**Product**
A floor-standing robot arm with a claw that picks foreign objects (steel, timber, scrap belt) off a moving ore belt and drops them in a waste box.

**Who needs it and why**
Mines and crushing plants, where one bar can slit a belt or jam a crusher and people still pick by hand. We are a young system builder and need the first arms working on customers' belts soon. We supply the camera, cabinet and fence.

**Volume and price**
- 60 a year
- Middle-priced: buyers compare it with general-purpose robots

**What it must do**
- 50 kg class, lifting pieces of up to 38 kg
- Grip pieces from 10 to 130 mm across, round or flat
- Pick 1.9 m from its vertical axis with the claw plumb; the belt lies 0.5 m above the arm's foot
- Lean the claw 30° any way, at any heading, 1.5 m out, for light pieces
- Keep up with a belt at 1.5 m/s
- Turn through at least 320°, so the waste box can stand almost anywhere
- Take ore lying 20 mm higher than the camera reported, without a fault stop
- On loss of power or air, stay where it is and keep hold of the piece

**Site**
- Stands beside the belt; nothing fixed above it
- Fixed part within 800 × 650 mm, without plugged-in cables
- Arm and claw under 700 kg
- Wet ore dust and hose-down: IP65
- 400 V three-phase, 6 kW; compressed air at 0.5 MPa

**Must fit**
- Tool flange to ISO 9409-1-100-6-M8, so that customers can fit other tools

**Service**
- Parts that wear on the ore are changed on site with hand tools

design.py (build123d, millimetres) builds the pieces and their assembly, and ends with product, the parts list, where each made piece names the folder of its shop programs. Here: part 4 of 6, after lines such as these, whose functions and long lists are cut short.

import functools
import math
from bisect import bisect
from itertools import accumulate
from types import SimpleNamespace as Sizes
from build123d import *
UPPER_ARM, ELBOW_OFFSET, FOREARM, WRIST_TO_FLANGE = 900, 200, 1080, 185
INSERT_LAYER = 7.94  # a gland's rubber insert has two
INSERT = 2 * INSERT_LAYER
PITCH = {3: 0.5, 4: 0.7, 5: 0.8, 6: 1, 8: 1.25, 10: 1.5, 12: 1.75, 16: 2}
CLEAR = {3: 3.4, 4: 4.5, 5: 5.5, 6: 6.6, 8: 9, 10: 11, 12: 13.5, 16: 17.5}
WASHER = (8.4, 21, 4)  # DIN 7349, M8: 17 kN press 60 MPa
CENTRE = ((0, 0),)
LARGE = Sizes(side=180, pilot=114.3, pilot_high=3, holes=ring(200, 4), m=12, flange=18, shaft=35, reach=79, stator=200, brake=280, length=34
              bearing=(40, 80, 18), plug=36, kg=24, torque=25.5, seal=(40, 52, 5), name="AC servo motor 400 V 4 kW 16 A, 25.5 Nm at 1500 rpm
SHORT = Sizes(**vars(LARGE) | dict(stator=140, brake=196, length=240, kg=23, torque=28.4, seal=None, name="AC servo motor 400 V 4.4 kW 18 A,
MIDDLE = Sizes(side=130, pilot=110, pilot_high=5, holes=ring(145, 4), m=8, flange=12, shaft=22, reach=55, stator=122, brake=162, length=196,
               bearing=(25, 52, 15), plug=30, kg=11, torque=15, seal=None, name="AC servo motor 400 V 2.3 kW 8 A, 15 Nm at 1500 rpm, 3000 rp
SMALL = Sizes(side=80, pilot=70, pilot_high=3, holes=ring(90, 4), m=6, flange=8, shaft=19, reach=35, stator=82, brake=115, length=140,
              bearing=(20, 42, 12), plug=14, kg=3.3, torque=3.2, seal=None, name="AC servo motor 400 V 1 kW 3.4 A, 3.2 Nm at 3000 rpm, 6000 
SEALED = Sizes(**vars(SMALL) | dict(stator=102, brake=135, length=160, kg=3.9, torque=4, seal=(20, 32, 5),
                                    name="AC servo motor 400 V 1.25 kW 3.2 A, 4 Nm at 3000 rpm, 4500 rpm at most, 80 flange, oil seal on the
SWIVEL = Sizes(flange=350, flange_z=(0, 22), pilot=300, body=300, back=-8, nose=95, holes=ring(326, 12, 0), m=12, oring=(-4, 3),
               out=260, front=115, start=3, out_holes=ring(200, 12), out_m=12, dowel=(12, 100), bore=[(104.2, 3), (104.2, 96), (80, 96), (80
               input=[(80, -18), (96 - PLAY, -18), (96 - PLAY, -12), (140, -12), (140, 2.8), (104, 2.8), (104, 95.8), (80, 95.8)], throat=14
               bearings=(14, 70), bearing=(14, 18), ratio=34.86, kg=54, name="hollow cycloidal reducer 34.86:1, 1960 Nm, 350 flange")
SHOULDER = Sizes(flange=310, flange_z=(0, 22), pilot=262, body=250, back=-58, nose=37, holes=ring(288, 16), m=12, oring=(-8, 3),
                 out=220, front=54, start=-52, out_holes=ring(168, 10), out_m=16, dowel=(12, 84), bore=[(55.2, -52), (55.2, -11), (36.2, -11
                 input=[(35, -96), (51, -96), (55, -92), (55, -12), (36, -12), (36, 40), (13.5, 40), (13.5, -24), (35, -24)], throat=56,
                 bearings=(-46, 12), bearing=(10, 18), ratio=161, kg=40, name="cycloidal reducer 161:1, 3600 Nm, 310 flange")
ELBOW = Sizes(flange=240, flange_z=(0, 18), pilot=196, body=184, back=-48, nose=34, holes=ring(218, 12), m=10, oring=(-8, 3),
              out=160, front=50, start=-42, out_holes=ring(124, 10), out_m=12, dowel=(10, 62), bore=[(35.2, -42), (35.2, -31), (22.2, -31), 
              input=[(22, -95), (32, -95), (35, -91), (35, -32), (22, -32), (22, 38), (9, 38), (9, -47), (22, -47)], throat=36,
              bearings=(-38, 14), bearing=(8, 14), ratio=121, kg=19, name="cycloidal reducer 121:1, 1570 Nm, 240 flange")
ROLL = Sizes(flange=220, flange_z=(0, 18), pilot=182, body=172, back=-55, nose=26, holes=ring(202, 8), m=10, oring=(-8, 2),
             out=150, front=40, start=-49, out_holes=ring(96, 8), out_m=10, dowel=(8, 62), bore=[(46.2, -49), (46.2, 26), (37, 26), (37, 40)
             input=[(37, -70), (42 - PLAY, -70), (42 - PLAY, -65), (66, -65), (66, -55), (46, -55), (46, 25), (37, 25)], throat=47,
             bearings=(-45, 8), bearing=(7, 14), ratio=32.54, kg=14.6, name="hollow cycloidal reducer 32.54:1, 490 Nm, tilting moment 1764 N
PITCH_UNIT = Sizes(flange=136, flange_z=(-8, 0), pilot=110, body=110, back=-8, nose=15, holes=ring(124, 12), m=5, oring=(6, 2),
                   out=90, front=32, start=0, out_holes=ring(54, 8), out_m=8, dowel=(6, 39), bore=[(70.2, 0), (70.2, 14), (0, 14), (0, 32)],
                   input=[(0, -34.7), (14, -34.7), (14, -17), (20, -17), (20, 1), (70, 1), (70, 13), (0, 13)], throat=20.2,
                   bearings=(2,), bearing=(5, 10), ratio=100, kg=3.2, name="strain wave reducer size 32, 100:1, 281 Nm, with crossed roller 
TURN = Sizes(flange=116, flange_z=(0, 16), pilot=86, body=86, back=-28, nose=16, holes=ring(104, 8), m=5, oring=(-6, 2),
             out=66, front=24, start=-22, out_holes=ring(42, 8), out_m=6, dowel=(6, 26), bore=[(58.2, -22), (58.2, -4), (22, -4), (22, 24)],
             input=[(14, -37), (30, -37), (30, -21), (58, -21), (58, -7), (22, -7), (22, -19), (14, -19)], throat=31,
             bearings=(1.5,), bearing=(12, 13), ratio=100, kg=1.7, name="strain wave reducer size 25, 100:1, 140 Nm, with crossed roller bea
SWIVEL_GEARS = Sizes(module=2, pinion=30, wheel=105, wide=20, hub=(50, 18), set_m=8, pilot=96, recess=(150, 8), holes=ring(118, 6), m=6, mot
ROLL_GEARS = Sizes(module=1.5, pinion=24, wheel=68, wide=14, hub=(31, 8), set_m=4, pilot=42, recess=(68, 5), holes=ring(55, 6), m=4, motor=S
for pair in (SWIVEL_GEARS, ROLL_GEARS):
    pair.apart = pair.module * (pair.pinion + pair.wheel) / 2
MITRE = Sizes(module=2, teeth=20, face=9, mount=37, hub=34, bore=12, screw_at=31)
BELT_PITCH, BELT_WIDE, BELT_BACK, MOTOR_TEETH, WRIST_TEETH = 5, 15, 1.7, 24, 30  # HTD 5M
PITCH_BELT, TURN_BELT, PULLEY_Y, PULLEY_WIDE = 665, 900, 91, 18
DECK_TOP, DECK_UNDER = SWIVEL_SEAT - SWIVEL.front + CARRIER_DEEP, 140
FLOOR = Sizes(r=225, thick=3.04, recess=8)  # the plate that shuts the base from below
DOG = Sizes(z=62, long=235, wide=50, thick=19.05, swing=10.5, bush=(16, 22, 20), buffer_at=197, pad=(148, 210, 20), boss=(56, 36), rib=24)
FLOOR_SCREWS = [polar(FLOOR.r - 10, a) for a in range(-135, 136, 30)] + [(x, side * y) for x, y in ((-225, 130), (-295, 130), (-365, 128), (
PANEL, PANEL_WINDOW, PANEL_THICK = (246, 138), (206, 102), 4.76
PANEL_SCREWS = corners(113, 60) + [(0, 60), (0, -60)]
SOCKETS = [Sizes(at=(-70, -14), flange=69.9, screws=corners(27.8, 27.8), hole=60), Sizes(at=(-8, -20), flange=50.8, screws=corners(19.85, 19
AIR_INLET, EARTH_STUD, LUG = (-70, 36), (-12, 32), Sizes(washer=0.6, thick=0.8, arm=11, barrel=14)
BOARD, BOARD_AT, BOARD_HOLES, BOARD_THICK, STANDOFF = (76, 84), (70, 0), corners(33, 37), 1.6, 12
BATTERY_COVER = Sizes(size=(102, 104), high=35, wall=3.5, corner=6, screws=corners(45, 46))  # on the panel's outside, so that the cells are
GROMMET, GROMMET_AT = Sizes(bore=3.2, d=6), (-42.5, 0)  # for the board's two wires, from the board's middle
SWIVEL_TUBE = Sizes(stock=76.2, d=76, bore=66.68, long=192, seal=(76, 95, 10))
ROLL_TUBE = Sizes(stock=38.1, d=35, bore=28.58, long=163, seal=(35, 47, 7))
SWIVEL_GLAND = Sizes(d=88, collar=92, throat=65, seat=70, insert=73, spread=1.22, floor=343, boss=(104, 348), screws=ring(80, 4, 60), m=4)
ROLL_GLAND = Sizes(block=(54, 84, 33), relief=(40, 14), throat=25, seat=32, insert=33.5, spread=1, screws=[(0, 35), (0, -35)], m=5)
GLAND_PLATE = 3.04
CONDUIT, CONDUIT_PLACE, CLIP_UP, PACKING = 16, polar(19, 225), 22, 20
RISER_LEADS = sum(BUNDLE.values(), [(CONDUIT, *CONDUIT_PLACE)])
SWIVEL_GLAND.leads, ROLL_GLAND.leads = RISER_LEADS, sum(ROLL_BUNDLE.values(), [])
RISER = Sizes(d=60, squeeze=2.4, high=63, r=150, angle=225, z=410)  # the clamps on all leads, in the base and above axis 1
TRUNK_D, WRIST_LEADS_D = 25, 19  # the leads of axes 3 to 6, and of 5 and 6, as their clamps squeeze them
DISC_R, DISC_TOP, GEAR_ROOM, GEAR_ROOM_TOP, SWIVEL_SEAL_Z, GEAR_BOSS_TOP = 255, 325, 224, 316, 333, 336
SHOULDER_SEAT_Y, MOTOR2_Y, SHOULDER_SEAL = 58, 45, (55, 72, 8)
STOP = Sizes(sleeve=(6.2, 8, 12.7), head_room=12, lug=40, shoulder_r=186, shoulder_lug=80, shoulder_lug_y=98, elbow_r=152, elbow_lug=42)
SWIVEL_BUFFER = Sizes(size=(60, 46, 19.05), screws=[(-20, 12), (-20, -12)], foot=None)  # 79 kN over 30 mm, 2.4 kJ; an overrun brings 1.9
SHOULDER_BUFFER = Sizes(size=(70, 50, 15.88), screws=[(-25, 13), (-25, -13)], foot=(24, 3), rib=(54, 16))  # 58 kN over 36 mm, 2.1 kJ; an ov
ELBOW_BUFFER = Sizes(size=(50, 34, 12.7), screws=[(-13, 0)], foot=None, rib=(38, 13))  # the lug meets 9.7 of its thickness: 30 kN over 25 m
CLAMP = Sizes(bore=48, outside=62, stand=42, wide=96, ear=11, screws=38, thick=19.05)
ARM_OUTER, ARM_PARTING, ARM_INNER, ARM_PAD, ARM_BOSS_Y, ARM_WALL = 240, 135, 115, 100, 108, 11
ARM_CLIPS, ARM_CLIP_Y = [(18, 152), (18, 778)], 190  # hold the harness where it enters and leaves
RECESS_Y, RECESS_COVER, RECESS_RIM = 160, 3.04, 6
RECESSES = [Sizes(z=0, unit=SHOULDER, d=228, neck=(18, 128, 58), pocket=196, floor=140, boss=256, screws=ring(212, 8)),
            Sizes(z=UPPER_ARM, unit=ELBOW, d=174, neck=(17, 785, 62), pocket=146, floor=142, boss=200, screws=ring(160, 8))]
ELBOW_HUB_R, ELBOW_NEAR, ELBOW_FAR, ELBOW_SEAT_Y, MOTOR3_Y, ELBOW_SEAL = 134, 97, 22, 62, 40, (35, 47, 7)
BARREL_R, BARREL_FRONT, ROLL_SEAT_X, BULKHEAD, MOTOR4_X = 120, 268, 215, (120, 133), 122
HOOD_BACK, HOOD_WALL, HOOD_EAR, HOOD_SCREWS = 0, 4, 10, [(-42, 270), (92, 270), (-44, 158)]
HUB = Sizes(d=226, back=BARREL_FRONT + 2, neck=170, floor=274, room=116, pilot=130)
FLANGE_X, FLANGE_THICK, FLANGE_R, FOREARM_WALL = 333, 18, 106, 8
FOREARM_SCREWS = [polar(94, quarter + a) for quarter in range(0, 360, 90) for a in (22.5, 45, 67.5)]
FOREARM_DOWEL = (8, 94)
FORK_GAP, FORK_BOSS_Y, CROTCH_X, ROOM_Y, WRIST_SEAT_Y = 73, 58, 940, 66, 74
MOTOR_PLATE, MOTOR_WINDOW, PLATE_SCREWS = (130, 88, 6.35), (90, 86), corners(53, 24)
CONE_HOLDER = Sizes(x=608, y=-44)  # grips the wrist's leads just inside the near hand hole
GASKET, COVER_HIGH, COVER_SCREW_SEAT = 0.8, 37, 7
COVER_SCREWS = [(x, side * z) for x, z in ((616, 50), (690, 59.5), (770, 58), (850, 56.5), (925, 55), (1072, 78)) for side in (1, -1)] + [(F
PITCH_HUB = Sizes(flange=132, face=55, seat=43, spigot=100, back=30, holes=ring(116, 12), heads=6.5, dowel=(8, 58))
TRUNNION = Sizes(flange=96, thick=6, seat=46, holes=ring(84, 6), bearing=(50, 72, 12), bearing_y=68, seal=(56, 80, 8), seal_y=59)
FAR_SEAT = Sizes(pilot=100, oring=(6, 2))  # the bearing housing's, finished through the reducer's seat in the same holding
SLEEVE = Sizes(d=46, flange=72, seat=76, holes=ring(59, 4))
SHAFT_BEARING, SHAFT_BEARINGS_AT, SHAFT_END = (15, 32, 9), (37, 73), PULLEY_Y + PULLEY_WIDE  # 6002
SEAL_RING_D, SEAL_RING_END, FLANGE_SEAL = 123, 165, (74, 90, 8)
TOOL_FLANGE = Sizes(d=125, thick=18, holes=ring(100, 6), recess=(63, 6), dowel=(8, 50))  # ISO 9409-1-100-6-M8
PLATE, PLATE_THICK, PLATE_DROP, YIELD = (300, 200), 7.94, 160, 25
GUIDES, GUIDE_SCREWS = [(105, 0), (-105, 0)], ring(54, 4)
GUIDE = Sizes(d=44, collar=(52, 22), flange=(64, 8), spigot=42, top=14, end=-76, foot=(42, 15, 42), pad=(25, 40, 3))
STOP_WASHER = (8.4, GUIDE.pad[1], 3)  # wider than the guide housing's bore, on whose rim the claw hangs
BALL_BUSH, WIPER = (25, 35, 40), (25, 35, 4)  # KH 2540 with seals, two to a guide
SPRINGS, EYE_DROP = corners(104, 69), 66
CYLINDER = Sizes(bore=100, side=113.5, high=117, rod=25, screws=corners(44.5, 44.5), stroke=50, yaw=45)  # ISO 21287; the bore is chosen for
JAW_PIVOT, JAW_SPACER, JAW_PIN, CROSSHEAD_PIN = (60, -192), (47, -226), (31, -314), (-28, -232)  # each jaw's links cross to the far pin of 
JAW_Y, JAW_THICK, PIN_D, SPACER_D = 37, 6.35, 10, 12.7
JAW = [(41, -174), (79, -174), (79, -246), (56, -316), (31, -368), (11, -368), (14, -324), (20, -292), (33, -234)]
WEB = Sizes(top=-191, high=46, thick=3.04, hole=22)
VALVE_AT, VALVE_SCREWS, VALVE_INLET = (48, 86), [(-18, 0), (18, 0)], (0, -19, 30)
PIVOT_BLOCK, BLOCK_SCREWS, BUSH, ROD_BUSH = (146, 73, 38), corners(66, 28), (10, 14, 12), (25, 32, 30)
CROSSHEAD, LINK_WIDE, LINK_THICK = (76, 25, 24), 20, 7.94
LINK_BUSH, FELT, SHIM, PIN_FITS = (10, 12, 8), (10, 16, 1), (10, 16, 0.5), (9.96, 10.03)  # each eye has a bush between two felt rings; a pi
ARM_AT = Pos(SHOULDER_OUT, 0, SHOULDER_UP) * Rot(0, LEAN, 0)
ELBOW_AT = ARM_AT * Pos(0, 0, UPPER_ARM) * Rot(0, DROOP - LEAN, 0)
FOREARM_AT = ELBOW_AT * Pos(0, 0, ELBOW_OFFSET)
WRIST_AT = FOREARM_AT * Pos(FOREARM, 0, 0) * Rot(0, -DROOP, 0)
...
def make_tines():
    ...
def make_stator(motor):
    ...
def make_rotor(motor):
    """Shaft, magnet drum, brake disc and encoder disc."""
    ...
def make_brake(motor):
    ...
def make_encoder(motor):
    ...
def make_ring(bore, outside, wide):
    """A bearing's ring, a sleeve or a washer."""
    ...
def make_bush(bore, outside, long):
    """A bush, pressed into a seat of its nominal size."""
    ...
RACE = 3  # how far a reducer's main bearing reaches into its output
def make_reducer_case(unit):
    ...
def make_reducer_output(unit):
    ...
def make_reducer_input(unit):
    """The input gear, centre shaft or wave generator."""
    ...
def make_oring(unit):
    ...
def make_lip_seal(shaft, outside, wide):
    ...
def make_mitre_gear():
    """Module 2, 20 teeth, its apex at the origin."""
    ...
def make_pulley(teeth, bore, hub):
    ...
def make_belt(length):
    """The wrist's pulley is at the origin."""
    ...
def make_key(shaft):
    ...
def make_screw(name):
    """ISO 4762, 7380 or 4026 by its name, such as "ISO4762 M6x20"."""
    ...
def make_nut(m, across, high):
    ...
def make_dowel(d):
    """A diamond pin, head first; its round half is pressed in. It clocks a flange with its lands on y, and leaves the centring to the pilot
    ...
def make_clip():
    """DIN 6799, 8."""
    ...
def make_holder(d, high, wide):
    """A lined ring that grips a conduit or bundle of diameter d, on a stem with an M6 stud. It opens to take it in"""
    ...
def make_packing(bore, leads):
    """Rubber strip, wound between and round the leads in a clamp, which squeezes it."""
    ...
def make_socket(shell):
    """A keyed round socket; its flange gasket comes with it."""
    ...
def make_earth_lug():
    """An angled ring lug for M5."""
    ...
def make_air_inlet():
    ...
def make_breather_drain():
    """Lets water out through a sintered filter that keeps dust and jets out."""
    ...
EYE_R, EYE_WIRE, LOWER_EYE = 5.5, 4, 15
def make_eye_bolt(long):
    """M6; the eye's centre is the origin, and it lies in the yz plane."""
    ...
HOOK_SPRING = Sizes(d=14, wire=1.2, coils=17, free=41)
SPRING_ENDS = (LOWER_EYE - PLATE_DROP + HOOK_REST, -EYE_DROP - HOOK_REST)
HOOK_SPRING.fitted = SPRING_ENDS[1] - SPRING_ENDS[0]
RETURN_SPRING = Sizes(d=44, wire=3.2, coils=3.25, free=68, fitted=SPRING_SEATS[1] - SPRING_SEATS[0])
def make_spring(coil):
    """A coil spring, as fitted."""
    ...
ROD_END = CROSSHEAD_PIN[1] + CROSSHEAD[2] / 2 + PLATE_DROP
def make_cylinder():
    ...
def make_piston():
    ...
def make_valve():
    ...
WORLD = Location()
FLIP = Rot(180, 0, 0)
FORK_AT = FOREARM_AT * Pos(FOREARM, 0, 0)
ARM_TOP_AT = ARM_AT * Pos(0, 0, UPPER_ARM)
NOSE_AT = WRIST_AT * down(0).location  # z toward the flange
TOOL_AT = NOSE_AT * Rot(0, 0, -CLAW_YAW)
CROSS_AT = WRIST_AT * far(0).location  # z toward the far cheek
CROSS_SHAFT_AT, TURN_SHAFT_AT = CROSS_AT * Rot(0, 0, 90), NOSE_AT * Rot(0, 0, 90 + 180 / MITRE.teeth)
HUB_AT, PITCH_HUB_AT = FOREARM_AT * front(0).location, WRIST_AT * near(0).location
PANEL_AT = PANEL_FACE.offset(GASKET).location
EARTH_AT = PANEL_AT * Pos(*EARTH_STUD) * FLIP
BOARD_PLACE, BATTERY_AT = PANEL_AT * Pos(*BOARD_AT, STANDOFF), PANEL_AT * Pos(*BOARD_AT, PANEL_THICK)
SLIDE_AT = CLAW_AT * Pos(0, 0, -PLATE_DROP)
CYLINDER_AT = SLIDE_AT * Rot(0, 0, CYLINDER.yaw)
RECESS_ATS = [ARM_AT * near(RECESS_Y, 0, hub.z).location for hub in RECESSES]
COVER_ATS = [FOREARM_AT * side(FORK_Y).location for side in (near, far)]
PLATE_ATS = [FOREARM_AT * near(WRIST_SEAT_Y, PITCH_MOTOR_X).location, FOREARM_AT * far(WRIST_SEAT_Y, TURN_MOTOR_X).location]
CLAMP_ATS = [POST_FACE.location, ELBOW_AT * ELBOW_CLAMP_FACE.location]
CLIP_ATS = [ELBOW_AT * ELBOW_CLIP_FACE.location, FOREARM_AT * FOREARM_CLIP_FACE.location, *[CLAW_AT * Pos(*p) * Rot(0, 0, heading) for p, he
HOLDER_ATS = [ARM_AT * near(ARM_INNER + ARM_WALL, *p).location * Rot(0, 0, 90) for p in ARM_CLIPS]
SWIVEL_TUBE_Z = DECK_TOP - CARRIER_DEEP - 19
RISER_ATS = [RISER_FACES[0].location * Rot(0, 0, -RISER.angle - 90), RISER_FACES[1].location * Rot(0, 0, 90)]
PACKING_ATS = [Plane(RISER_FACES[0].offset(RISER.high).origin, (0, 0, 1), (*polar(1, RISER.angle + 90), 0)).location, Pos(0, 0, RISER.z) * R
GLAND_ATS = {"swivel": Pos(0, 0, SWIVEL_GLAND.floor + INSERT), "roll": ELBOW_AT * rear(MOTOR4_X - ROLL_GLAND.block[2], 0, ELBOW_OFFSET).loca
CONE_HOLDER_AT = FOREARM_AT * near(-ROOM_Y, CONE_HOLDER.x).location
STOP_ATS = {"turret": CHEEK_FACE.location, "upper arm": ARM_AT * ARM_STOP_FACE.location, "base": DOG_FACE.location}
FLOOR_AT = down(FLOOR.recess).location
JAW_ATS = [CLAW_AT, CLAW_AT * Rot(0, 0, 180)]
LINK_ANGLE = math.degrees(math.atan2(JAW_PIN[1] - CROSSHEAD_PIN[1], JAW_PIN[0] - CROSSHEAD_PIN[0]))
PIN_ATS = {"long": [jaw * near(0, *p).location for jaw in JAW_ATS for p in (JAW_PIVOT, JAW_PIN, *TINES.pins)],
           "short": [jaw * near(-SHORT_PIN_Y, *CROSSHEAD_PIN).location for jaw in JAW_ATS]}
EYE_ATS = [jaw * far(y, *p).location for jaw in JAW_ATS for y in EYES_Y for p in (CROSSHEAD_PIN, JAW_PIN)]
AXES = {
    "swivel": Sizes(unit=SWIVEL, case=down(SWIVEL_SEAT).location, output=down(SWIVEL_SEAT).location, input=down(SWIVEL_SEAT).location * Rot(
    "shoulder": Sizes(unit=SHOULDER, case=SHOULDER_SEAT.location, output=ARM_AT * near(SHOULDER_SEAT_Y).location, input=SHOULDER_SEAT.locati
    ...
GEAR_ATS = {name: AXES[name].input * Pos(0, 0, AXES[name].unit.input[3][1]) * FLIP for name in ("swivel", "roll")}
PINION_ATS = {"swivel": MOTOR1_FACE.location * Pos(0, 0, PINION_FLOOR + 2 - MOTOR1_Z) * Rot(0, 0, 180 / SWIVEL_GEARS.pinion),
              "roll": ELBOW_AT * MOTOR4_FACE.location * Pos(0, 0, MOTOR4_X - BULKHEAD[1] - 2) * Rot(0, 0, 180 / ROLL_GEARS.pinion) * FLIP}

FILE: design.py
# Each motor: its size, the frame of its flange (turned so that the plugs are free), the turn of its key, and its body.
MOTORS = {
    "swivel": Sizes(size=LARGE, at=MOTOR1_FACE.location, key=180 / SWIVEL_GEARS.pinion, body="turret"),
    "shoulder": Sizes(size=SHORT, at=MOTOR2_FACE.location * Rot(0, 0, 90), key=-90, body="turret"),
    "elbow": Sizes(size=MIDDLE, at=ELBOW_AT * MOTOR3_FACE.location * Rot(0, 0, 90), key=-90, body="elbow"),
    "roll": Sizes(size=SEALED, at=ELBOW_AT * MOTOR4_FACE.location * Rot(0, 0, 180), key=180 + 180 / ROLL_GEARS.pinion, body="elbow"),
    "pitch": Sizes(size=SMALL, at=PLATE_ATS[0] * FLIP * Rot(0, 0, -90), key=90, body="forearm"),
    "turn": Sizes(size=SMALL, at=PLATE_ATS[1] * FLIP * Rot(0, 0, 90), key=-90, body="forearm")}

MOTOR_PULLEY_ATS = [at * Pos(0, 0, PULLEY_Y - WRIST_SEAT_Y) for at in PLATE_ATS]
WRIST_PULLEY_ATS = [FORK_AT * near(PULLEY_Y).location, CROSS_SHAFT_AT * Pos(0, 0, PULLEY_Y)]
SHAFT_ATS = [CROSS_SHAFT_AT, TURN_SHAFT_AT]
SHAFT_END_ATS = [*WRIST_PULLEY_ATS, TURN_SHAFT_AT * Pos(0, 0, PULLEY_Y)]  # both pulleys and the wave generator of axis 6, each held by a washer and a screw


def lifted(at, z):
    return at * Pos(0, 0, z)


# Every screw: its name, its body, the face under its head and its places on that face. Cap screws are class 12.9; in aluminium they are tightened as class 8.8.
# Those that carry a joint enter cast aluminium by 2.2 diameters or more, or bear on a machined seat with a thick washer.
# All are set with thread locker, which also seals those that reach a grease room. Motor flanges, reducer outputs, pitch hub, trunnion, seal ring, roll gland and plugs are set in liquid gasket
SCREWS = {
    "swivel case": ("ISO4762 M12x40", "turret", lifted(AXES["swivel"].case, SWIVEL.flange_z[1]), SWIVEL.holes),
    "swivel output": ("ISO4762 M12x45", "base", down(DECK_UNDER).location, SWIVEL.out_holes),
    "swivel gear": ("ISO4762 M6x20", "swivel input", lifted(GEAR_ATS["swivel"], SWIVEL_GEARS.wide - SWIVEL_GEARS.recess[1]), SWIVEL_GEARS.holes),
    "swivel pinion": ("ISO4026 M8x8", "swivel rotor", lifted(PINION_ATS["swivel"] * pinion_screw(SWIVEL_GEARS).location, 0.5), CENTRE),
    "shoulder case": ("ISO4762 M12x45", "turret", lifted(AXES["shoulder"].case, SHOULDER.flange_z[1]), SHOULDER.holes),
    "shoulder output": ("ISO4762 M16x50", "upper arm", ARM_AT * near(RECESSES[0].floor).location, SHOULDER.out_holes),
    "shoulder input": ("ISO4762 M12x80", "shoulder rotor", lifted(AXES["shoulder"].input, SHOULDER.input[5][1]), CENTRE),
    "elbow input": ("ISO4762 M8x100", "elbow rotor", lifted(AXES["elbow"].input, ELBOW.input[5][1]), CENTRE),
    "elbow case": ("ISO4762 M10x40", "elbow", lifted(AXES["elbow"].case, ELBOW.flange_z[1]), ELBOW.holes),
    "elbow output": ("ISO4762 M12x45", "upper arm", ARM_TOP_AT * near(RECESSES[1].floor).location, ELBOW.out_holes),
    "roll case": ("ISO4762 M10x40", "elbow", lifted(AXES["roll"].case, ROLL.flange_z[1]), ROLL.holes),
    "roll output": ("ISO4762 M10x35", "forearm", lifted(HUB_AT, HUB.floor), ROLL.out_holes),
    "roll gear": ("ISO4762 M4x16", "roll input", lifted(GEAR_ATS["roll"], ROLL_GEARS.wide - ROLL_GEARS.recess[1]), ROLL_GEARS.holes),
    "roll pinion": ("ISO4026 M4x6", "roll rotor", PINION_ATS["roll"] * pinion_screw(ROLL_GEARS).location, CENTRE),
    "forearm": ("ISO4762 M8x40", "forearm", lifted(HUB_AT, FLANGE_X + FLANGE_THICK + WASHER[2]), FOREARM_SCREWS),
    "pitch case": ("ISO4762 M5x20", "forearm", FORK_AT * near(WRIST_SEAT_Y + 8).location, PITCH_UNIT.holes),
    "pitch output": ("ISO4762 M8x25", "wrist", lifted(CROSS_AT, -PITCH_HUB.back), PITCH_UNIT.out_holes),
    "pitch hub": ("ISO4762 M6x20", "wrist", lifted(PITCH_HUB_AT, PITCH_HUB.face - PITCH_HUB.heads), PITCH_HUB.holes),
    "bearing housing": ("ISO4762 M5x20", "forearm", FORK_AT * far(WRIST_SEAT_Y + 8).location, PITCH_UNIT.holes),
    "trunnion": ("ISO4762 M5x20", "wrist", lifted(CROSS_AT, TRUNNION.seat + TRUNNION.thick), TRUNNION.holes),
    "sleeve": ("ISO4762 M5x16", "wrist", lifted(NOSE_AT, SLEEVE.seat + 6), SLEEVE.holes),
    "turn case": ("ISO4762 M5x45", "wrist", lifted(NOSE_AT, SEAL_RING_END - 6), TURN.holes),
    "turn output": ("ISO4762 M6x30", "flange", lifted(TOOL_AT, WRIST_TO_FLANGE - TOOL_FLANGE.recess[1] - 7), TURN.out_holes),
    **{f"{name} mitre": ("ISO4026 M5x10", body, lifted(at * set_screw_face(MITRE.hub, MITRE.screw_at).location, -1), CENTRE) for name, body, at in zip(("cross", "turn"), ("cross shaft", "turn input"), SHAFT_ATS)},
    **{f"{name} motor": (size, MOTORS[name].body, lifted(MOTORS[name].at, MOTORS[name].size.flange), MOTORS[name].size.holes) for name, size in
       zip(MOTORS, ("ISO4762 M12x35", "ISO4762 M12x35", "ISO4762 M8x25", "ISO4762 M6x20", "ISO4762 M6x16", "ISO4762 M6x16"))},
    **{f"{name} plate": ("ISO4762 M5x16", "forearm", lifted(at, MOTOR_PLATE[2] + 1), PLATE_SCREWS) for name, at in zip(("pitch", "turn"), PLATE_ATS)},
    **{f"{name} pulley": ("ISO4026 M5x6", f"{name} rotor", at * set_screw_face(31, -5).location, CENTRE) for name, at in zip(("pitch", "turn"), MOTOR_PULLEY_ATS)},
    **{f"{name} end": ("ISO7380 M4x12", body, lifted(at, PULLEY_WIDE + 2), CENTRE) for name, body, at in zip(("pitch", "turn", "wave"), ("pitch input", "cross shaft", "turn input"), SHAFT_END_ATS)},
    **{f"{name} cover": ("ISO4762 M5x16", "forearm", lifted(at, GASKET + COVER_SCREW_SEAT), COVER_SCREWS) for name, at in zip(("pitch", "turn"), COVER_ATS)},
    **{f"{name} recess": ("ISO7380 M5x12", "upper arm", lifted(at, RECESS_COVER), hub.screws) for name, at, hub in zip(("shoulder", "elbow"), RECESS_ATS, RECESSES)},
    **{f"{body} clamp": ("ISO4762 M6x65", body, lifted(at, CLAMP.stand + CLAMP.ear), CLAMP_SCREWS) for body, at in zip(("turret", "elbow"), CLAMP_ATS)},
    **{f"{body} buffers": ("ISO7380 M6x20", body, lifted(at, STOP.sleeve[2]), BUFFER_SCREWS[body]) for body, at in STOP_ATS.items()},
    "dog": ("ISO4762 M16x50", "base", lifted(STOP_ATS["base"], DOG.bush[2] + 3), CENTRE),
    **{f"{name} plugs": ("ISO4026 M10x10", AXES[name].bodies[0], (ELBOW_AT if AXES[name].bodies[0] == "elbow" else WORLD) * face.location, points) for name, (face, points) in PLUGS.items()},
    **{f"wrist plug {k}": ("ISO4026 M10x10", "wrist", WRIST_AT * face.offset(-0.5).location, CENTRE) for k, face in enumerate(WRIST_PLUGS)},
    "swivel drain": ("ISO4026 M10x10", "base", SWIVEL_DRAIN.offset(-0.5).location, CENTRE),
    "floor": ("ISO7380 M5x12", "base", lifted(FLOOR_AT, GASKET + FLOOR.thick), FLOOR_SCREWS),
    "hood": ("ISO4762 M5x16", "elbow", ELBOW_AT * rear(BULKHEAD[0] - HOOD_EAR).location, [(y, -z) for y, z in HOOD_SCREWS]),
    "panel": ("ISO7380 M6x12", "base", lifted(PANEL_AT, PANEL_THICK), PANEL_SCREWS),
    "sockets": ("ISO4762 M4x8", "base", lifted(PANEL_AT, PANEL_THICK + 3), SOCKET_SCREWS),
    "earth": ("ISO7380 M5x12", "base", lifted(PANEL_AT, PANEL_THICK), [EARTH_STUD]),
    "board": ("ISO7380 M3x8", "base", lifted(BOARD_PLACE, BOARD_THICK), BOARD_HOLES),
    "battery cover": ("ISO4762 M4x40", "base", lifted(BATTERY_AT, GASKET + BATTERY_COVER.high), BATTERY_COVER.screws),
    "swivel gland": ("ISO4762 M4x12", "turret", lifted(GLAND_ATS["swivel"], GLAND_PLATE), SWIVEL_GLAND.screws),
    "roll gland": ("ISO4762 M5x45", "elbow", lifted(GLAND_ATS["roll"], GLAND_PLATE), ROLL_GLAND.screws),
    "top plate": ("ISO4762 M8x20", "flange", CLAW_AT * down(-PLATE_THICK).location, TOOL_FLANGE.holes),
    "guides": ("ISO4762 M5x16", "flange", CLAW_AT, about(GUIDES, GUIDE_SCREWS)),
    "valve": ("ISO4762 M4x35", "flange", lifted(CLAW_AT, 27), about([VALVE_AT], VALVE_SCREWS)),
    "rod tops": ("ISO4762 M8x20", "slide", lifted(CLAW_AT, GUIDE.top + GUIDE.pad[2] + 3), GUIDES),
    "rod feet": ("ISO4762 M8x20", "slide", CLAW_AT * down(LOWER).location, GUIDES),
    "cylinder": ("ISO4762 M10x25", "slide", CLAW_AT * down(LOWER).location, CYLINDER_SCREWS),
    "blocks": ("ISO4762 M6x20", "slide", SLIDE_AT, BLOCK_SCREWS),
    "crosshead": ("ISO4762 M12x40", "piston", CLAW_AT * down(CROSSHEAD_PIN[1] - CROSSHEAD[2] / 2).location, CENTRE),
    **{f"{name} spacer {k}": ("ISO7380 M6x16", f"{name} jaw", jaw * side(JAW_Y + JAW_THICK, *JAW_SPACER).location, CENTRE) for name, jaw in zip(("right", "left"), JAW_ATS) for k, side in enumerate((near, far))}}
SCREW_NAMES = {"ISO4762": "Cap screw", "ISO7380": "Button screw", "ISO4026": "Set screw"}


def screws(name):
    """All copies of one screw, in the order of SCREWS."""
    return [at * Pos(x, y) * make_screw(name) for size, _, at, points in SCREWS.values() if size == name for x, y in points]


def motors(size):
    return [motor for motor in MOTORS.values() if motor.size is size]


def motor_bearings(size):
    journal, outside, wide = size.bearing
    return [lifted(motor.at, z) * make_ring(journal + 0.05, outside, wide) for motor in motors(size) for z in (4, size.stator - wide)]


def main_bearing(unit):
    return make_ring(unit.out - 2 * RACE, unit.out + 2 * unit.bearing[0], unit.bearing[1])


def main_bearings(axis):
    return [lifted(axis.case, z) * main_bearing(axis.unit) for z in axis.unit.bearings]


def output_dowel(name):
    unit = AXES[name].unit
    return AXES[name].output * Pos(unit.dowel[1], 0, unit.front - unit.dowel[0]) * make_dowel(unit.dowel[0])


def shaft_bearings(bore, outside):
    return [lifted(at, z) * make_ring(bore, outside, SHAFT_BEARING[2]) for at in (CROSS_AT, NOSE_AT) for z in SHAFT_BEARINGS_AT]


if __name__ == "__main__":
    assembly = Compound(children=[
        WORLD * make_base(),  # Base-1
        Pos(0, 0, SWIVEL_TUBE_Z) * make_cable_tube(SWIVEL_TUBE),  # Swivel tube-1
        BOX_DRAIN_FACE.location * make_breather_drain(),  # Breather drain-1
        FLOOR_AT * make_floor_gasket(),  # Floor gasket-1
        lifted(FLOOR_AT, GASKET) * make_floor_plate(),  # Floor plate-1
        lifted(STOP_ATS["base"], 0.5) * Rot(0, 0, -DOG.swing) * make_stop_dog(),  # Stop dog-1
        STOP_ATS["base"] * make_ring(*DOG.bush),  # Dog bush-1
        lifted(STOP_ATS["base"], DOG.bush[2]) * make_ring(17, 30, 3),  # Dog washer-1
        PANEL_FACE.location * make_panel_gasket(),  # Panel gasket-1
        PANEL_AT * make_connector_panel(),  # Connector panel-1
        PANEL_AT * Pos(*SOCKETS[0].at, PANEL_THICK) * make_socket(SOCKETS[0]),  # Power socket-1
        PANEL_AT * Pos(*SOCKETS[1].at, PANEL_THICK) * make_socket(SOCKETS[1]),  # Signal socket-1
        PANEL_AT * Pos(*AIR_INLET, PANEL_THICK) * make_air_inlet(),  # Air inlet-1
        PANEL_AT * Pos(*AIR_INLET, -8) * make_nut(16, 24, 8),  # Inlet nut-1
        EARTH_AT * make_ring(5.3, 10, LUG.washer),  # Earth lock washer-1
        lifted(EARTH_AT, LUG.washer) * make_earth_lug(),  # Earth lug-1
        lifted(EARTH_AT, LUG.washer + LUG.thick) * make_nut(5, 8, 4.7),  # Earth nut-1
        *[BOARD_PLACE * Pos(x, y, -STANDOFF) * make_ring(3, 4.2, STANDOFF) for x, y in BOARD_HOLES],  # Standoff
        BOARD_PLACE * make_battery_board(),  # Battery board-1
        BATTERY_AT * Pos(*GROMMET_AT, -PANEL_THICK) * make_ring(GROMMET.bore, GROMMET.d + 0.6, PANEL_THICK),  # Wire grommet-1
        BATTERY_AT * make_battery_gasket(),  # Battery gasket-1
        lifted(BATTERY_AT, GASKET) * make_battery_cover(),  # Battery cover-1
        WORLD * make_turret(),  # Turret-1
        WORLD * make_swivel_gland(),  # Swivel gland-1
        *[lifted(GLAND_ATS["swivel"], -z) * Rot(0, 0, 90) * make_gland_insert(SWIVEL_GLAND) for z in (INSERT, INSERT_LAYER)],  # Swivel dust plug
        *[GLAND_ATS["swivel"] * Rot(0, 0, angle) * make_swivel_gland_plate() for angle in (0, 180)],  # Swivel gland plate
        GEAR_ATS["swivel"] * make_centre_gear(SWIVEL_GEARS),  # Swivel gear-1
        PINION_ATS["swivel"] * make_pinion(SWIVEL_GEARS),  # Swivel pinion-1
        Pos(0, 0, SWIVEL_SEAL_Z) * FLIP * make_lip_seal(*SWIVEL_TUBE.seal),  # Swivel tube seal-1
        MOTOR2_FACE.offset(-SHORT.pilot_high - 4).location * FLIP * make_lip_seal(*SHOULDER_SEAL),  # Shoulder input seal-1
        ARM_AT * make_upper_arm(),  # Upper arm-1
        RECESS_ATS[0] * make_recess_cover(RECESSES[0]),  # Shoulder cover-1
        RECESS_ATS[1] * make_recess_cover(RECESSES[1]),  # Elbow cover-1
        *[STOP_ATS["base"] * place * make_buffer(SWIVEL_BUFFER) for place in BUFFERS["base"]],  # Swivel buffer
        *[STOP_ATS["turret"] * place * make_buffer(SHOULDER_BUFFER) for place in BUFFERS["turret"]],  # Shoulder buffer
        *[STOP_ATS["upper arm"] * place * make_buffer(ELBOW_BUFFER) for place in BUFFERS["upper arm"]],  # Buffer
        *[at * Pos(*p) * make_ring(*STOP.sleeve) for body, at in STOP_ATS.items() for p in BUFFER_SCREWS[body]],  # Buffer sleeve
        *[at * make_harness_clamp() for at in CLAMP_ATS],  # Harness clamp
        *[lifted(at, CLAMP.stand) * make_clamp_cap() for at in CLAMP_ATS],  # Clamp cap
        *[at * near(-CLAMP.thick / 2, 0, CLAMP.stand).location * make_ring(TRUNK_D, CLAMP.bore + 0.6, CLAMP.thick) for at in CLAMP_ATS],  # Clamp grommet
        *[at * make_holder(CONDUIT, CLIP_UP, 20) for at in CLIP_ATS],  # Conduit clip
        *[at * make_holder(TRUNK_D, ARM_CLIP_Y - ARM_INNER - ARM_WALL, 14) for at in HOLDER_ATS],  # Harness holder
        *[at * make_holder(RISER.d, RISER.high, PACKING) for at in RISER_ATS],  # Riser holder
        *[lifted(at, -PACKING / 2) * make_packing(RISER.d + RISER.squeeze, RISER_LEADS) for at in PACKING_ATS],  # Riser packing
        CONE_HOLDER_AT * make_holder(WRIST_LEADS_D, ROOM_Y - CONE_HOLDER.y, 14),  # Forearm holder-1
        ELBOW_AT * make_elbow_housing(),  # Elbow housing-1
        ELBOW_AT * make_motor_hood(),  # Motor hood-1
        ELBOW_AT * MOTOR3_FACE.offset(-MIDDLE.pilot_high - 4).location * FLIP * make_lip_seal(*ELBOW_SEAL),  # Elbow seal-1
        lifted(HUB_AT, MOTOR4_X) * make_lip_seal(*ROLL_TUBE.seal),  # Elbow seal-2
        GEAR_ATS["roll"] * make_centre_gear(ROLL_GEARS),  # Roll gear-1
        PINION_ATS["roll"] * make_pinion(ROLL_GEARS),  # Roll pinion-1
        lifted(HUB_AT, HUB.floor - ROLL_TUBE.long) * make_cable_tube(ROLL_TUBE),  # Roll tube-1
        GLAND_ATS["roll"] * make_roll_gland(),  # Roll gland-1
        *[lifted(GLAND_ATS["roll"] * FLIP, z) * make_gland_insert(ROLL_GLAND) for z in (INSERT_LAYER, 0)],  # Roll dust plug
        GLAND_ATS["roll"] * make_roll_gland_plate(),  # Roll gland plate-1
        HUB_AT * make_forearm_hub(),  # Forearm hub-1
        FOREARM_AT * make_forearm(),  # Forearm-1
        *[at * make_cover_gasket() for at in COVER_ATS],  # Cover gasket
        *[lifted(at, GASKET) * make_belt_cover() for at in COVER_ATS],  # Belt cover
        *[at * Pos(FOREARM, 0, GASKET + COVER_HIGH) * make_cover_cap() for at in COVER_ATS],  # Cover cap
        *[at * make_motor_plate() for at in PLATE_ATS],  # Motor plate
        *[at * Pos(*p, MOTOR_PLATE[2]) * make_ring(5.3, 10, 1) for at in PLATE_ATS for p in PLATE_SCREWS],  # Plate washer
        *[at * make_pulley(MOTOR_TEETH, SMALL.shaft, 10) for at in MOTOR_PULLEY_ATS],  # Motor pulley
        *[at * make_pulley(WRIST_TEETH, 14, 0) for at in WRIST_PULLEY_ATS],  # Wrist pulley
        *[lifted(at, PULLEY_WIDE) * make_ring(CLEAR[4], 20, 2) for at in SHAFT_END_ATS],  # Pulley washer
        FORK_AT * near(PULLEY_Y + (PULLEY_WIDE - BELT_WIDE) / 2).location * make_belt(PITCH_BELT),  # Pitch belt-1
        FORK_AT * far(PULLEY_Y + (PULLEY_WIDE - BELT_WIDE) / 2).location * make_belt(TURN_BELT),  # Turn belt-1
        FORK_AT * far(0).location * make_bearing_housing(),  # Bearing housing-1
        FORK_AT * far(TRUNNION.seal_y).location * make_lip_seal(*TRUNNION.seal),  # Trunnion seal-1
        FORK_AT * far(WRIST_SEAT_Y - FAR_SEAT.oring[0]).location * make_oring(FAR_SEAT),  # Housing O-ring-1
        lifted(CROSS_AT, TRUNNION.bearing_y) * make_ring(TRUNNION.bearing[0], 57, TRUNNION.bearing[2]),  # Trunnion bearing inner-1
        lifted(CROSS_AT, TRUNNION.bearing_y) * make_ring(57.1, *TRUNNION.bearing[1:]),  # Trunnion bearing outer-1
        WRIST_AT * make_wrist_body(),  # Wrist body-1
        PITCH_HUB_AT * make_pitch_hub(),  # Pitch hub-1
        CROSS_AT * make_trunnion(),  # Trunnion-1
        NOSE_AT * make_bearing_sleeve(),  # Bearing sleeve-1
        *[at * make_wrist_shaft() for at in SHAFT_ATS],  # Wrist shaft
        *[at * make_mitre_gear() for at in SHAFT_ATS],  # Mitre gear
        *[at * Pos(key_floor(SHAFT_KEYS[0][0]), 0, SHAFT_KEYS[0][1]) * make_key(SHAFT_KEYS[0][0]) for at in SHAFT_ATS],  # Gear key
        *[at * Pos(key_floor(SHAFT_KEYS[1][0]), 0, SHAFT_KEYS[1][1]) * make_key(SHAFT_KEYS[1][0]) for at in SHAFT_ATS],  # Pulley key
        *shaft_bearings(SHAFT_BEARING[0], 20.4),  # Shaft bearing inner
        *shaft_bearings(20.5, SHAFT_BEARING[1]),  # Shaft bearing outer
        NOSE_AT * make_seal_ring(),  # Seal ring-1
        lifted(NOSE_AT, SEAL_RING_END) * FLIP * make_lip_seal(*FLANGE_SEAL),  # Flange seal-1
        TOOL_AT * make_tool_flange(),  # Tool flange-1
        AXES["swivel"].case * make_reducer_case(SWIVEL),  # Swivel reducer case-1
        AXES["swivel"].output * make_reducer_output(SWIVEL),  # Swivel reducer output-1
        AXES["swivel"].input * make_reducer_input(SWIVEL),  # Swivel reducer input-1
        *main_bearings(AXES["swivel"]),  # Swivel reducer bearing
        lifted(AXES["swivel"].case, SWIVEL.oring[0]) * make_oring(SWIVEL),  # Swivel O-ring-1
        AXES["shoulder"].case * make_reducer_case(SHOULDER),  # Shoulder reducer case-1
        AXES["shoulder"].output * make_reducer_output(SHOULDER),  # Shoulder reducer output-1
        AXES["shoulder"].input * make_reducer_input(SHOULDER),  # Shoulder reducer input-1
        *main_bearings(AXES["shoulder"]),  # Shoulder reducer bearing
        lifted(AXES["shoulder"].case, SHOULDER.oring[0]) * make_oring(SHOULDER),  # Shoulder O-ring-1
        AXES["elbow"].case * make_reducer_case(ELBOW),  # Elbow reducer case-1
        AXES["elbow"].output * make_reducer_output(ELBOW),  # Elbow reducer output-1
        AXES["elbow"].input * make_reducer_input(ELBOW),  # Elbow reducer input-1
        *main_bearings(AXES["elbow"]),  # Elbow reducer bearing
        lifted(AXES["elbow"].case, ELBOW.oring[0]) * make_oring(ELBOW),  # Elbow O-ring-1
        AXES["roll"].case * make_reducer_case(ROLL),  # Roll reducer case-1
        AXES["roll"].output * make_reducer_output(ROLL),  # Roll reducer output-1
        AXES["roll"].input * make_reducer_input(ROLL),  # Roll reducer input-1
        *main_bearings(AXES["roll"]),  # Roll reducer bearing
        lifted(AXES["roll"].case, ROLL.oring[0]) * make_oring(ROLL),  # Roll O-ring-1
        AXES["pitch"].case * make_reducer_case(PITCH_UNIT),  # Pitch reducer case-1
        AXES["pitch"].output * make_reducer_output(PITCH_UNIT),  # Pitch reducer output-1
        AXES["pitch"].input * make_reducer_input(PITCH_UNIT),  # Pitch reducer input-1
        *main_bearings(AXES["pitch"]),  # Pitch reducer bearing

        lifted(AXES["pitch"].case, PITCH_UNIT.oring[0]) * make_oring(PITCH_UNIT),  # Pitch O-ring-1
        AXES["turn"].case * make_reducer_case(TURN),  # Turn reducer case-1
        AXES["turn"].output * make_reducer_output(TURN),  # Turn reducer output-1
        AXES["turn"].input * make_reducer_input(TURN),  # Turn reducer input-1
        *main_bearings(AXES["turn"]),  # Turn reducer bearing
        lifted(AXES["turn"].case, TURN.oring[0]) * make_oring(TURN),  # Turn O-ring-1
        *[motor.at * make_stator(LARGE) for motor in motors(LARGE)],  # Large motor stator
        *[motor.at * Rot(0, 0, motor.key) * make_rotor(LARGE) for motor in motors(LARGE)],  # Large motor rotor
        *[motor.at * make_brake(LARGE) for motor in motors(LARGE)],  # Large motor brake
        *[motor.at * make_encoder(LARGE) for motor in motors(LARGE)],  # Large motor encoder
        *motor_bearings(LARGE),  # Large motor bearing
        lifted(MOTORS["swivel"].at, LARGE.pilot_high) * FLIP * make_lip_seal(*LARGE.seal),  # Swivel input seal-1
        *[motor.at * make_stator(SHORT) for motor in motors(SHORT)],  # Short motor stator
        *[motor.at * Rot(0, 0, motor.key) * make_rotor(SHORT) for motor in motors(SHORT)],  # Short motor rotor
        *[motor.at * make_brake(SHORT) for motor in motors(SHORT)],  # Short motor brake
        *[motor.at * make_encoder(SHORT) for motor in motors(SHORT)],  # Short motor encoder
        *motor_bearings(SHORT),  # Short motor bearing
        *[motor.at * make_stator(MIDDLE) for motor in motors(MIDDLE)],  # Middle motor stator
        *[motor.at * Rot(0, 0, motor.key) * make_rotor(MIDDLE) for motor in motors(MIDDLE)],  # Middle motor rotor
        *[motor.at * make_brake(MIDDLE) for motor in motors(MIDDLE)],  # Middle motor brake
        *[motor.at * make_encoder(MIDDLE) for motor in motors(MIDDLE)],  # Middle motor encoder
        *motor_bearings(MIDDLE),  # Middle motor bearing
        *[motor.at * make_stator(SMALL) for motor in motors(SMALL)],  # Small motor stator
        *[motor.at * Rot(0, 0, motor.key) * make_rotor(SMALL) for motor in motors(SMALL)],  # Small motor rotor
        *[motor.at * make_brake(SMALL) for motor in motors(SMALL)],  # Small motor brake
        *[motor.at * make_encoder(SMALL) for motor in motors(SMALL)],  # Small motor encoder
        *motor_bearings(SMALL),  # Small motor bearing
        *[motor.at * make_stator(SEALED) for motor in motors(SEALED)],  # Sealed motor stator
        *[motor.at * Rot(0, 0, motor.key) * make_rotor(SEALED) for motor in motors(SEALED)],  # Sealed motor rotor
        *[motor.at * make_brake(SEALED) for motor in motors(SEALED)],  # Sealed motor brake
        *[motor.at * make_encoder(SEALED) for motor in motors(SEALED)],  # Sealed motor encoder
        *motor_bearings(SEALED),  # Sealed motor bearing
        lifted(MOTORS["roll"].at, SEALED.pilot_high) * FLIP * make_lip_seal(*SEALED.seal),  # Roll input seal-1
        *[output_dowel(name) for name in ("swivel", "shoulder")],  # Dowel 12
        output_dowel("elbow"),  # Dowel 10-1
        output_dowel("roll"),  # Dowel 8-1
        CLAW_AT * Pos(TOOL_FLANGE.dowel[1], 0, -7.5) * make_dowel(8),  # Dowel 8-2
        HUB_AT * Pos(FOREARM_DOWEL[1], 0, FLANGE_X + FOREARM_DOWEL[0]) * FLIP * make_dowel(8),  # Dowel 8-3
        PITCH_HUB_AT * Pos(PITCH_HUB.dowel[1], 0, PITCH_HUB.seat + PITCH_HUB.dowel[0]) * FLIP * make_dowel(8),  # Dowel 8-4
        *[output_dowel(name) for name in ("pitch", "turn")],  # Dowel 6
        *[HUB_AT * Pos(*p, FLANGE_X + FLANGE_THICK) * make_ring(*WASHER) for p in FOREARM_SCREWS],  # Flange washer
        lifted(CLAW_AT, -PLATE_THICK) * make_top_plate(),  # Top plate-1
        lifted(CLAW_AT, TOOL_FLANGE.recess[1]) * FLIP * make_centring_ring(),  # Centring ring-1
        *[CLAW_AT * Pos(*p) * make_guide_housing() for p in GUIDES],  # Guide housing
        *[CLAW_AT * Pos(*p, GUIDE.top - BALL_BUSH[2]) * make_bush(*BALL_BUSH) for p in GUIDES],  # Upper guide bush
        *[CLAW_AT * Pos(*p, GUIDE.end + WIPER[2]) * make_bush(*BALL_BUSH) for p in GUIDES],  # Lower guide bush
        *[CLAW_AT * Pos(*p, GUIDE.end) * make_lip_seal(*WIPER) for p in GUIDES],  # Guide wiper
        lifted(CLAW_AT, SPRING_SEATS[0]) * make_spring(RETURN_SPRING),  # Return spring-1
        lifted(SLIDE_AT, CYLINDER.high) * make_spring_seat(),  # Spring seat-1
        CLAW_AT * Pos(*VALVE_AT) * make_valve(),  # Valve-1
        *[CLAW_AT * Pos(x, y, -EYE_DROP) * make_eye_bolt(EYE_DROP + 10) for x, y in SPRINGS],  # Upper eye bolt
        *[SLIDE_AT * down(LOWER_EYE, *p).location * make_eye_bolt(LOWER_EYE + 15) for p in SPRINGS],  # Lower eye bolt
        *[CLAW_AT * face(z, *p).location * make_nut(6, 10, 5.2) for face, z in ((up, 0), (down, -PLATE_THICK), (down, LOWER), (up, -PLATE_DROP)) for p in SPRINGS],  # Nut
        *[CLAW_AT * Pos(x, y, SPRING_ENDS[0]) * make_spring(HOOK_SPRING) for x, y in SPRINGS],  # Spring
        lifted(CLAW_AT, LOWER) * make_lower_plate(),  # Lower plate-1
        *[CLAW_AT * Pos(*p) * make_guide_rod() for p in GUIDES],  # Guide rod
        *[CLAW_AT * Pos(*p, GUIDE.top) * make_ring(*GUIDE.pad) for p in GUIDES],  # Stop pad
        *[CLAW_AT * Pos(*p, GUIDE.top + GUIDE.pad[2]) * make_ring(*STOP_WASHER) for p in GUIDES],  # Stop washer
        CYLINDER_AT * make_cylinder(),  # Cylinder-1
        CYLINDER_AT * make_piston(),  # Piston-1
        lifted(SLIDE_AT, ROD_END) * make_crosshead(),  # Crosshead-1
        lifted(CLAW_AT, LOWER) * make_pivot_block(),  # Pivot block-1
        lifted(CLAW_AT, LOWER - PIVOT_BLOCK[2]) * make_bush(*ROD_BUSH),  # Rod bush-1
        *[jaw * side(PIVOT_BLOCK[1] / 2 - BUSH[2], *JAW_PIVOT).location * make_bush(*BUSH) for jaw in JAW_ATS for side in (near, far)],  # Pivot bush
        *[jaw * near(y).location * make_jaw_arm() for jaw in JAW_ATS for y in (JAW_Y, -JAW_Y - JAW_THICK)],  # Jaw arm
        *[jaw * rear(JAW[1][0], 0, WEB.top - WEB.high / 2).location * make_jaw_web() for jaw in JAW_ATS],  # Jaw web
        *[jaw * make_tines() for jaw in JAW_ATS],  # Tines
        *[jaw * near(0, *JAW_SPACER).location * make_jaw_spacer() for jaw in JAW_ATS],  # Jaw spacer
        *[jaw * near(-y - (EYE + LINK_THICK) / 2, *CROSSHEAD_PIN).location * Rot(0, 0, LINK_ANGLE) * make_jaw_link() for jaw in JAW_ATS for y in EYES_Y],  # Jaw link
        *[lifted(at, FELT[2]) * make_bush(*LINK_BUSH) for at in EYE_ATS],  # Link bush
        *[lifted(at, z) * make_ring(*FELT) for at in EYE_ATS for z in (0, EYE - FELT[2])],  # Felt ring
        *[jaw * face.location * make_ring(*LINK_SPACER) for jaw in JAW_ATS for face in (far(CROSSHEAD[1] / 2, *CROSSHEAD_PIN), far(ARM_SPACER[2] - JAW_Y, *JAW_PIN))],  # Link spacer
        *[jaw * far(-CROSSHEAD[1] / 2, *JAW_PIN).location * make_ring(*LINK_SLEEVE) for jaw in JAW_ATS],  # Link sleeve
        *[jaw * side(JAW_Y - ARM_SPACER[2], *JAW_PIN).location * make_ring(*ARM_SPACER) for jaw in JAW_ATS for side in (near, far)],  # Arm spacer
        *[lifted(at, z) * make_ring(*SHIM) for at in PIN_ATS["short"] for z in (PIN_ENDS["short"] - SHIM[2], -PIN_ENDS["short"])],  # Pin shim
        *[at * make_pin("long") for at in PIN_ATS["long"]],  # Long pin
        *[at * make_pin("short") for at in PIN_ATS["short"]],  # Short pin
        *[lifted(at, z) * Rot(0, 0, 180) * make_clip() for kind, ats in PIN_ATS.items() for at in ats for z in (PIN_ENDS[kind], -PIN_ENDS[kind] - 1)],  # Clip
        *screws("ISO4762 M4x8"),  # Cap screw M4x8
        *screws("ISO4762 M4x12"),  # Cap screw M4x12
        *screws("ISO4762 M4x16"),  # Cap screw M4x16
        *screws("ISO4762 M4x35"),  # Cap screw M4x35
        *screws("ISO4762 M4x40"),  # Cap screw M4x40
        *screws("ISO4762 M5x16"),  # Cap screw M5x16
        *screws("ISO4762 M5x20"),  # Cap screw M5x20
        *screws("ISO4762 M5x45"),  # Cap screw M5x45
        *screws("ISO4762 M6x16"),  # Cap screw M6x16
        *screws("ISO4762 M6x20"),  # Cap screw M6x20
        *screws("ISO4762 M6x30"),  # Cap screw M6x30
        *screws("ISO4762 M6x65"),  # Cap screw M6x65
        *screws("ISO4762 M8x20"),  # Cap screw M8x20
        *screws("ISO4762 M8x25"),  # Cap screw M8x25
        *screws("ISO4762 M8x40"),  # Cap screw M8x40
        *screws("ISO4762 M8x100"),  # Cap screw M8x100
        *screws("ISO4762 M10x25"),  # Cap screw M10x25
        *screws("ISO4762 M10x35"),  # Cap screw M10x35
        *screws("ISO4762 M10x40"),  # Cap screw M10x40
        *screws("ISO4762 M12x35"),  # Cap screw M12x35
        *screws("ISO4762 M12x40"),  # Cap screw M12x40
        *screws("ISO4762 M12x45"),  # Cap screw M12x45
        *screws("ISO4762 M12x80"),  # Cap screw M12x80
        *screws("ISO4762 M16x50"),  # Cap screw M16x50
        *screws("ISO7380 M3x8"),  # Button screw M3x8
        *screws("ISO7380 M4x12"),  # Button screw M4x12
        *screws("ISO7380 M5x12"),  # Button screw M5x12
        *screws("ISO7380 M6x12"),  # Button screw M6x12
        *screws("ISO7380 M6x16"),  # Button screw M6x16
        *screws("ISO7380 M6x20"),  # Button screw M6x20
        *screws("ISO4026 M4x6"),  # Set screw M4x6
        *screws("ISO4026 M5x6"),  # Set screw M5x6
        *screws("ISO4026 M5x10"),  # Set screw M5x10
        *screws("ISO4026 M8x8"),  # Set screw M8x8
        *screws("ISO4026 M10x10"),  # Set screw M10x10
    ])

    # ============================================================ product
    def copies(name, *numbers):
        return [f"{name}-{k}" for k in numbers]

    def point(at, *p):
        return [round(v, 3) for v in (at * Pos(*p)).position]

    def way(at, *d):
        return [round(v, 6) for v in (at * Pos(*(d or (0, 0, 1)))).position - at.position]

    def threads(part):
        return [{"male": False, "d": f.d, "pitch": PITCH[f.d], "from": point(f.face.location, x, y, 0), "to": point(f.face.location, x, y, -f.depth)}
                for f in FEATURES[id(part)] if f.kind == "tapped" for x, y in f.points]

    def made(name, material, finish, **more):
        return {name: {"folder": name.lower().replace(" ", "_"), "material": material, "finish": finish, **more}}

    def bought(name, what, finish="steel", material="steel", grams=None, part=None, **more):
        return {name: {"bought": what, "finish": finish, "material": material, **({"grams": round(grams)} if grams else {}), **({"threads": threads(part)} if part and threads(part) else {}), **more}}

    def stud(m, start, end, pitch=None):
        return [{"male": True, "d": m, "pitch": pitch or PITCH[m], "from": [0, 0, start], "to": [0, 0, end]}]

    # The aluminium castings are used as cast, without T6, the gears' teeth stay as hobbed and hardened, and the large seats are circle-milled instead of bored
    RED, BLACK, IRON, CAST_AL, AL, STAINLESS = "#c8283c paint", "black paint", "ductile iron", "aluminium A356", "aluminium 6061-T6", "stainless steel 304"
    GEAR_STEEL, ALLOY_STEEL, NBR = "case-hardening steel 16MnCr5", "alloy steel 42CrMo4", "rubber NBR"
    pieces = {}
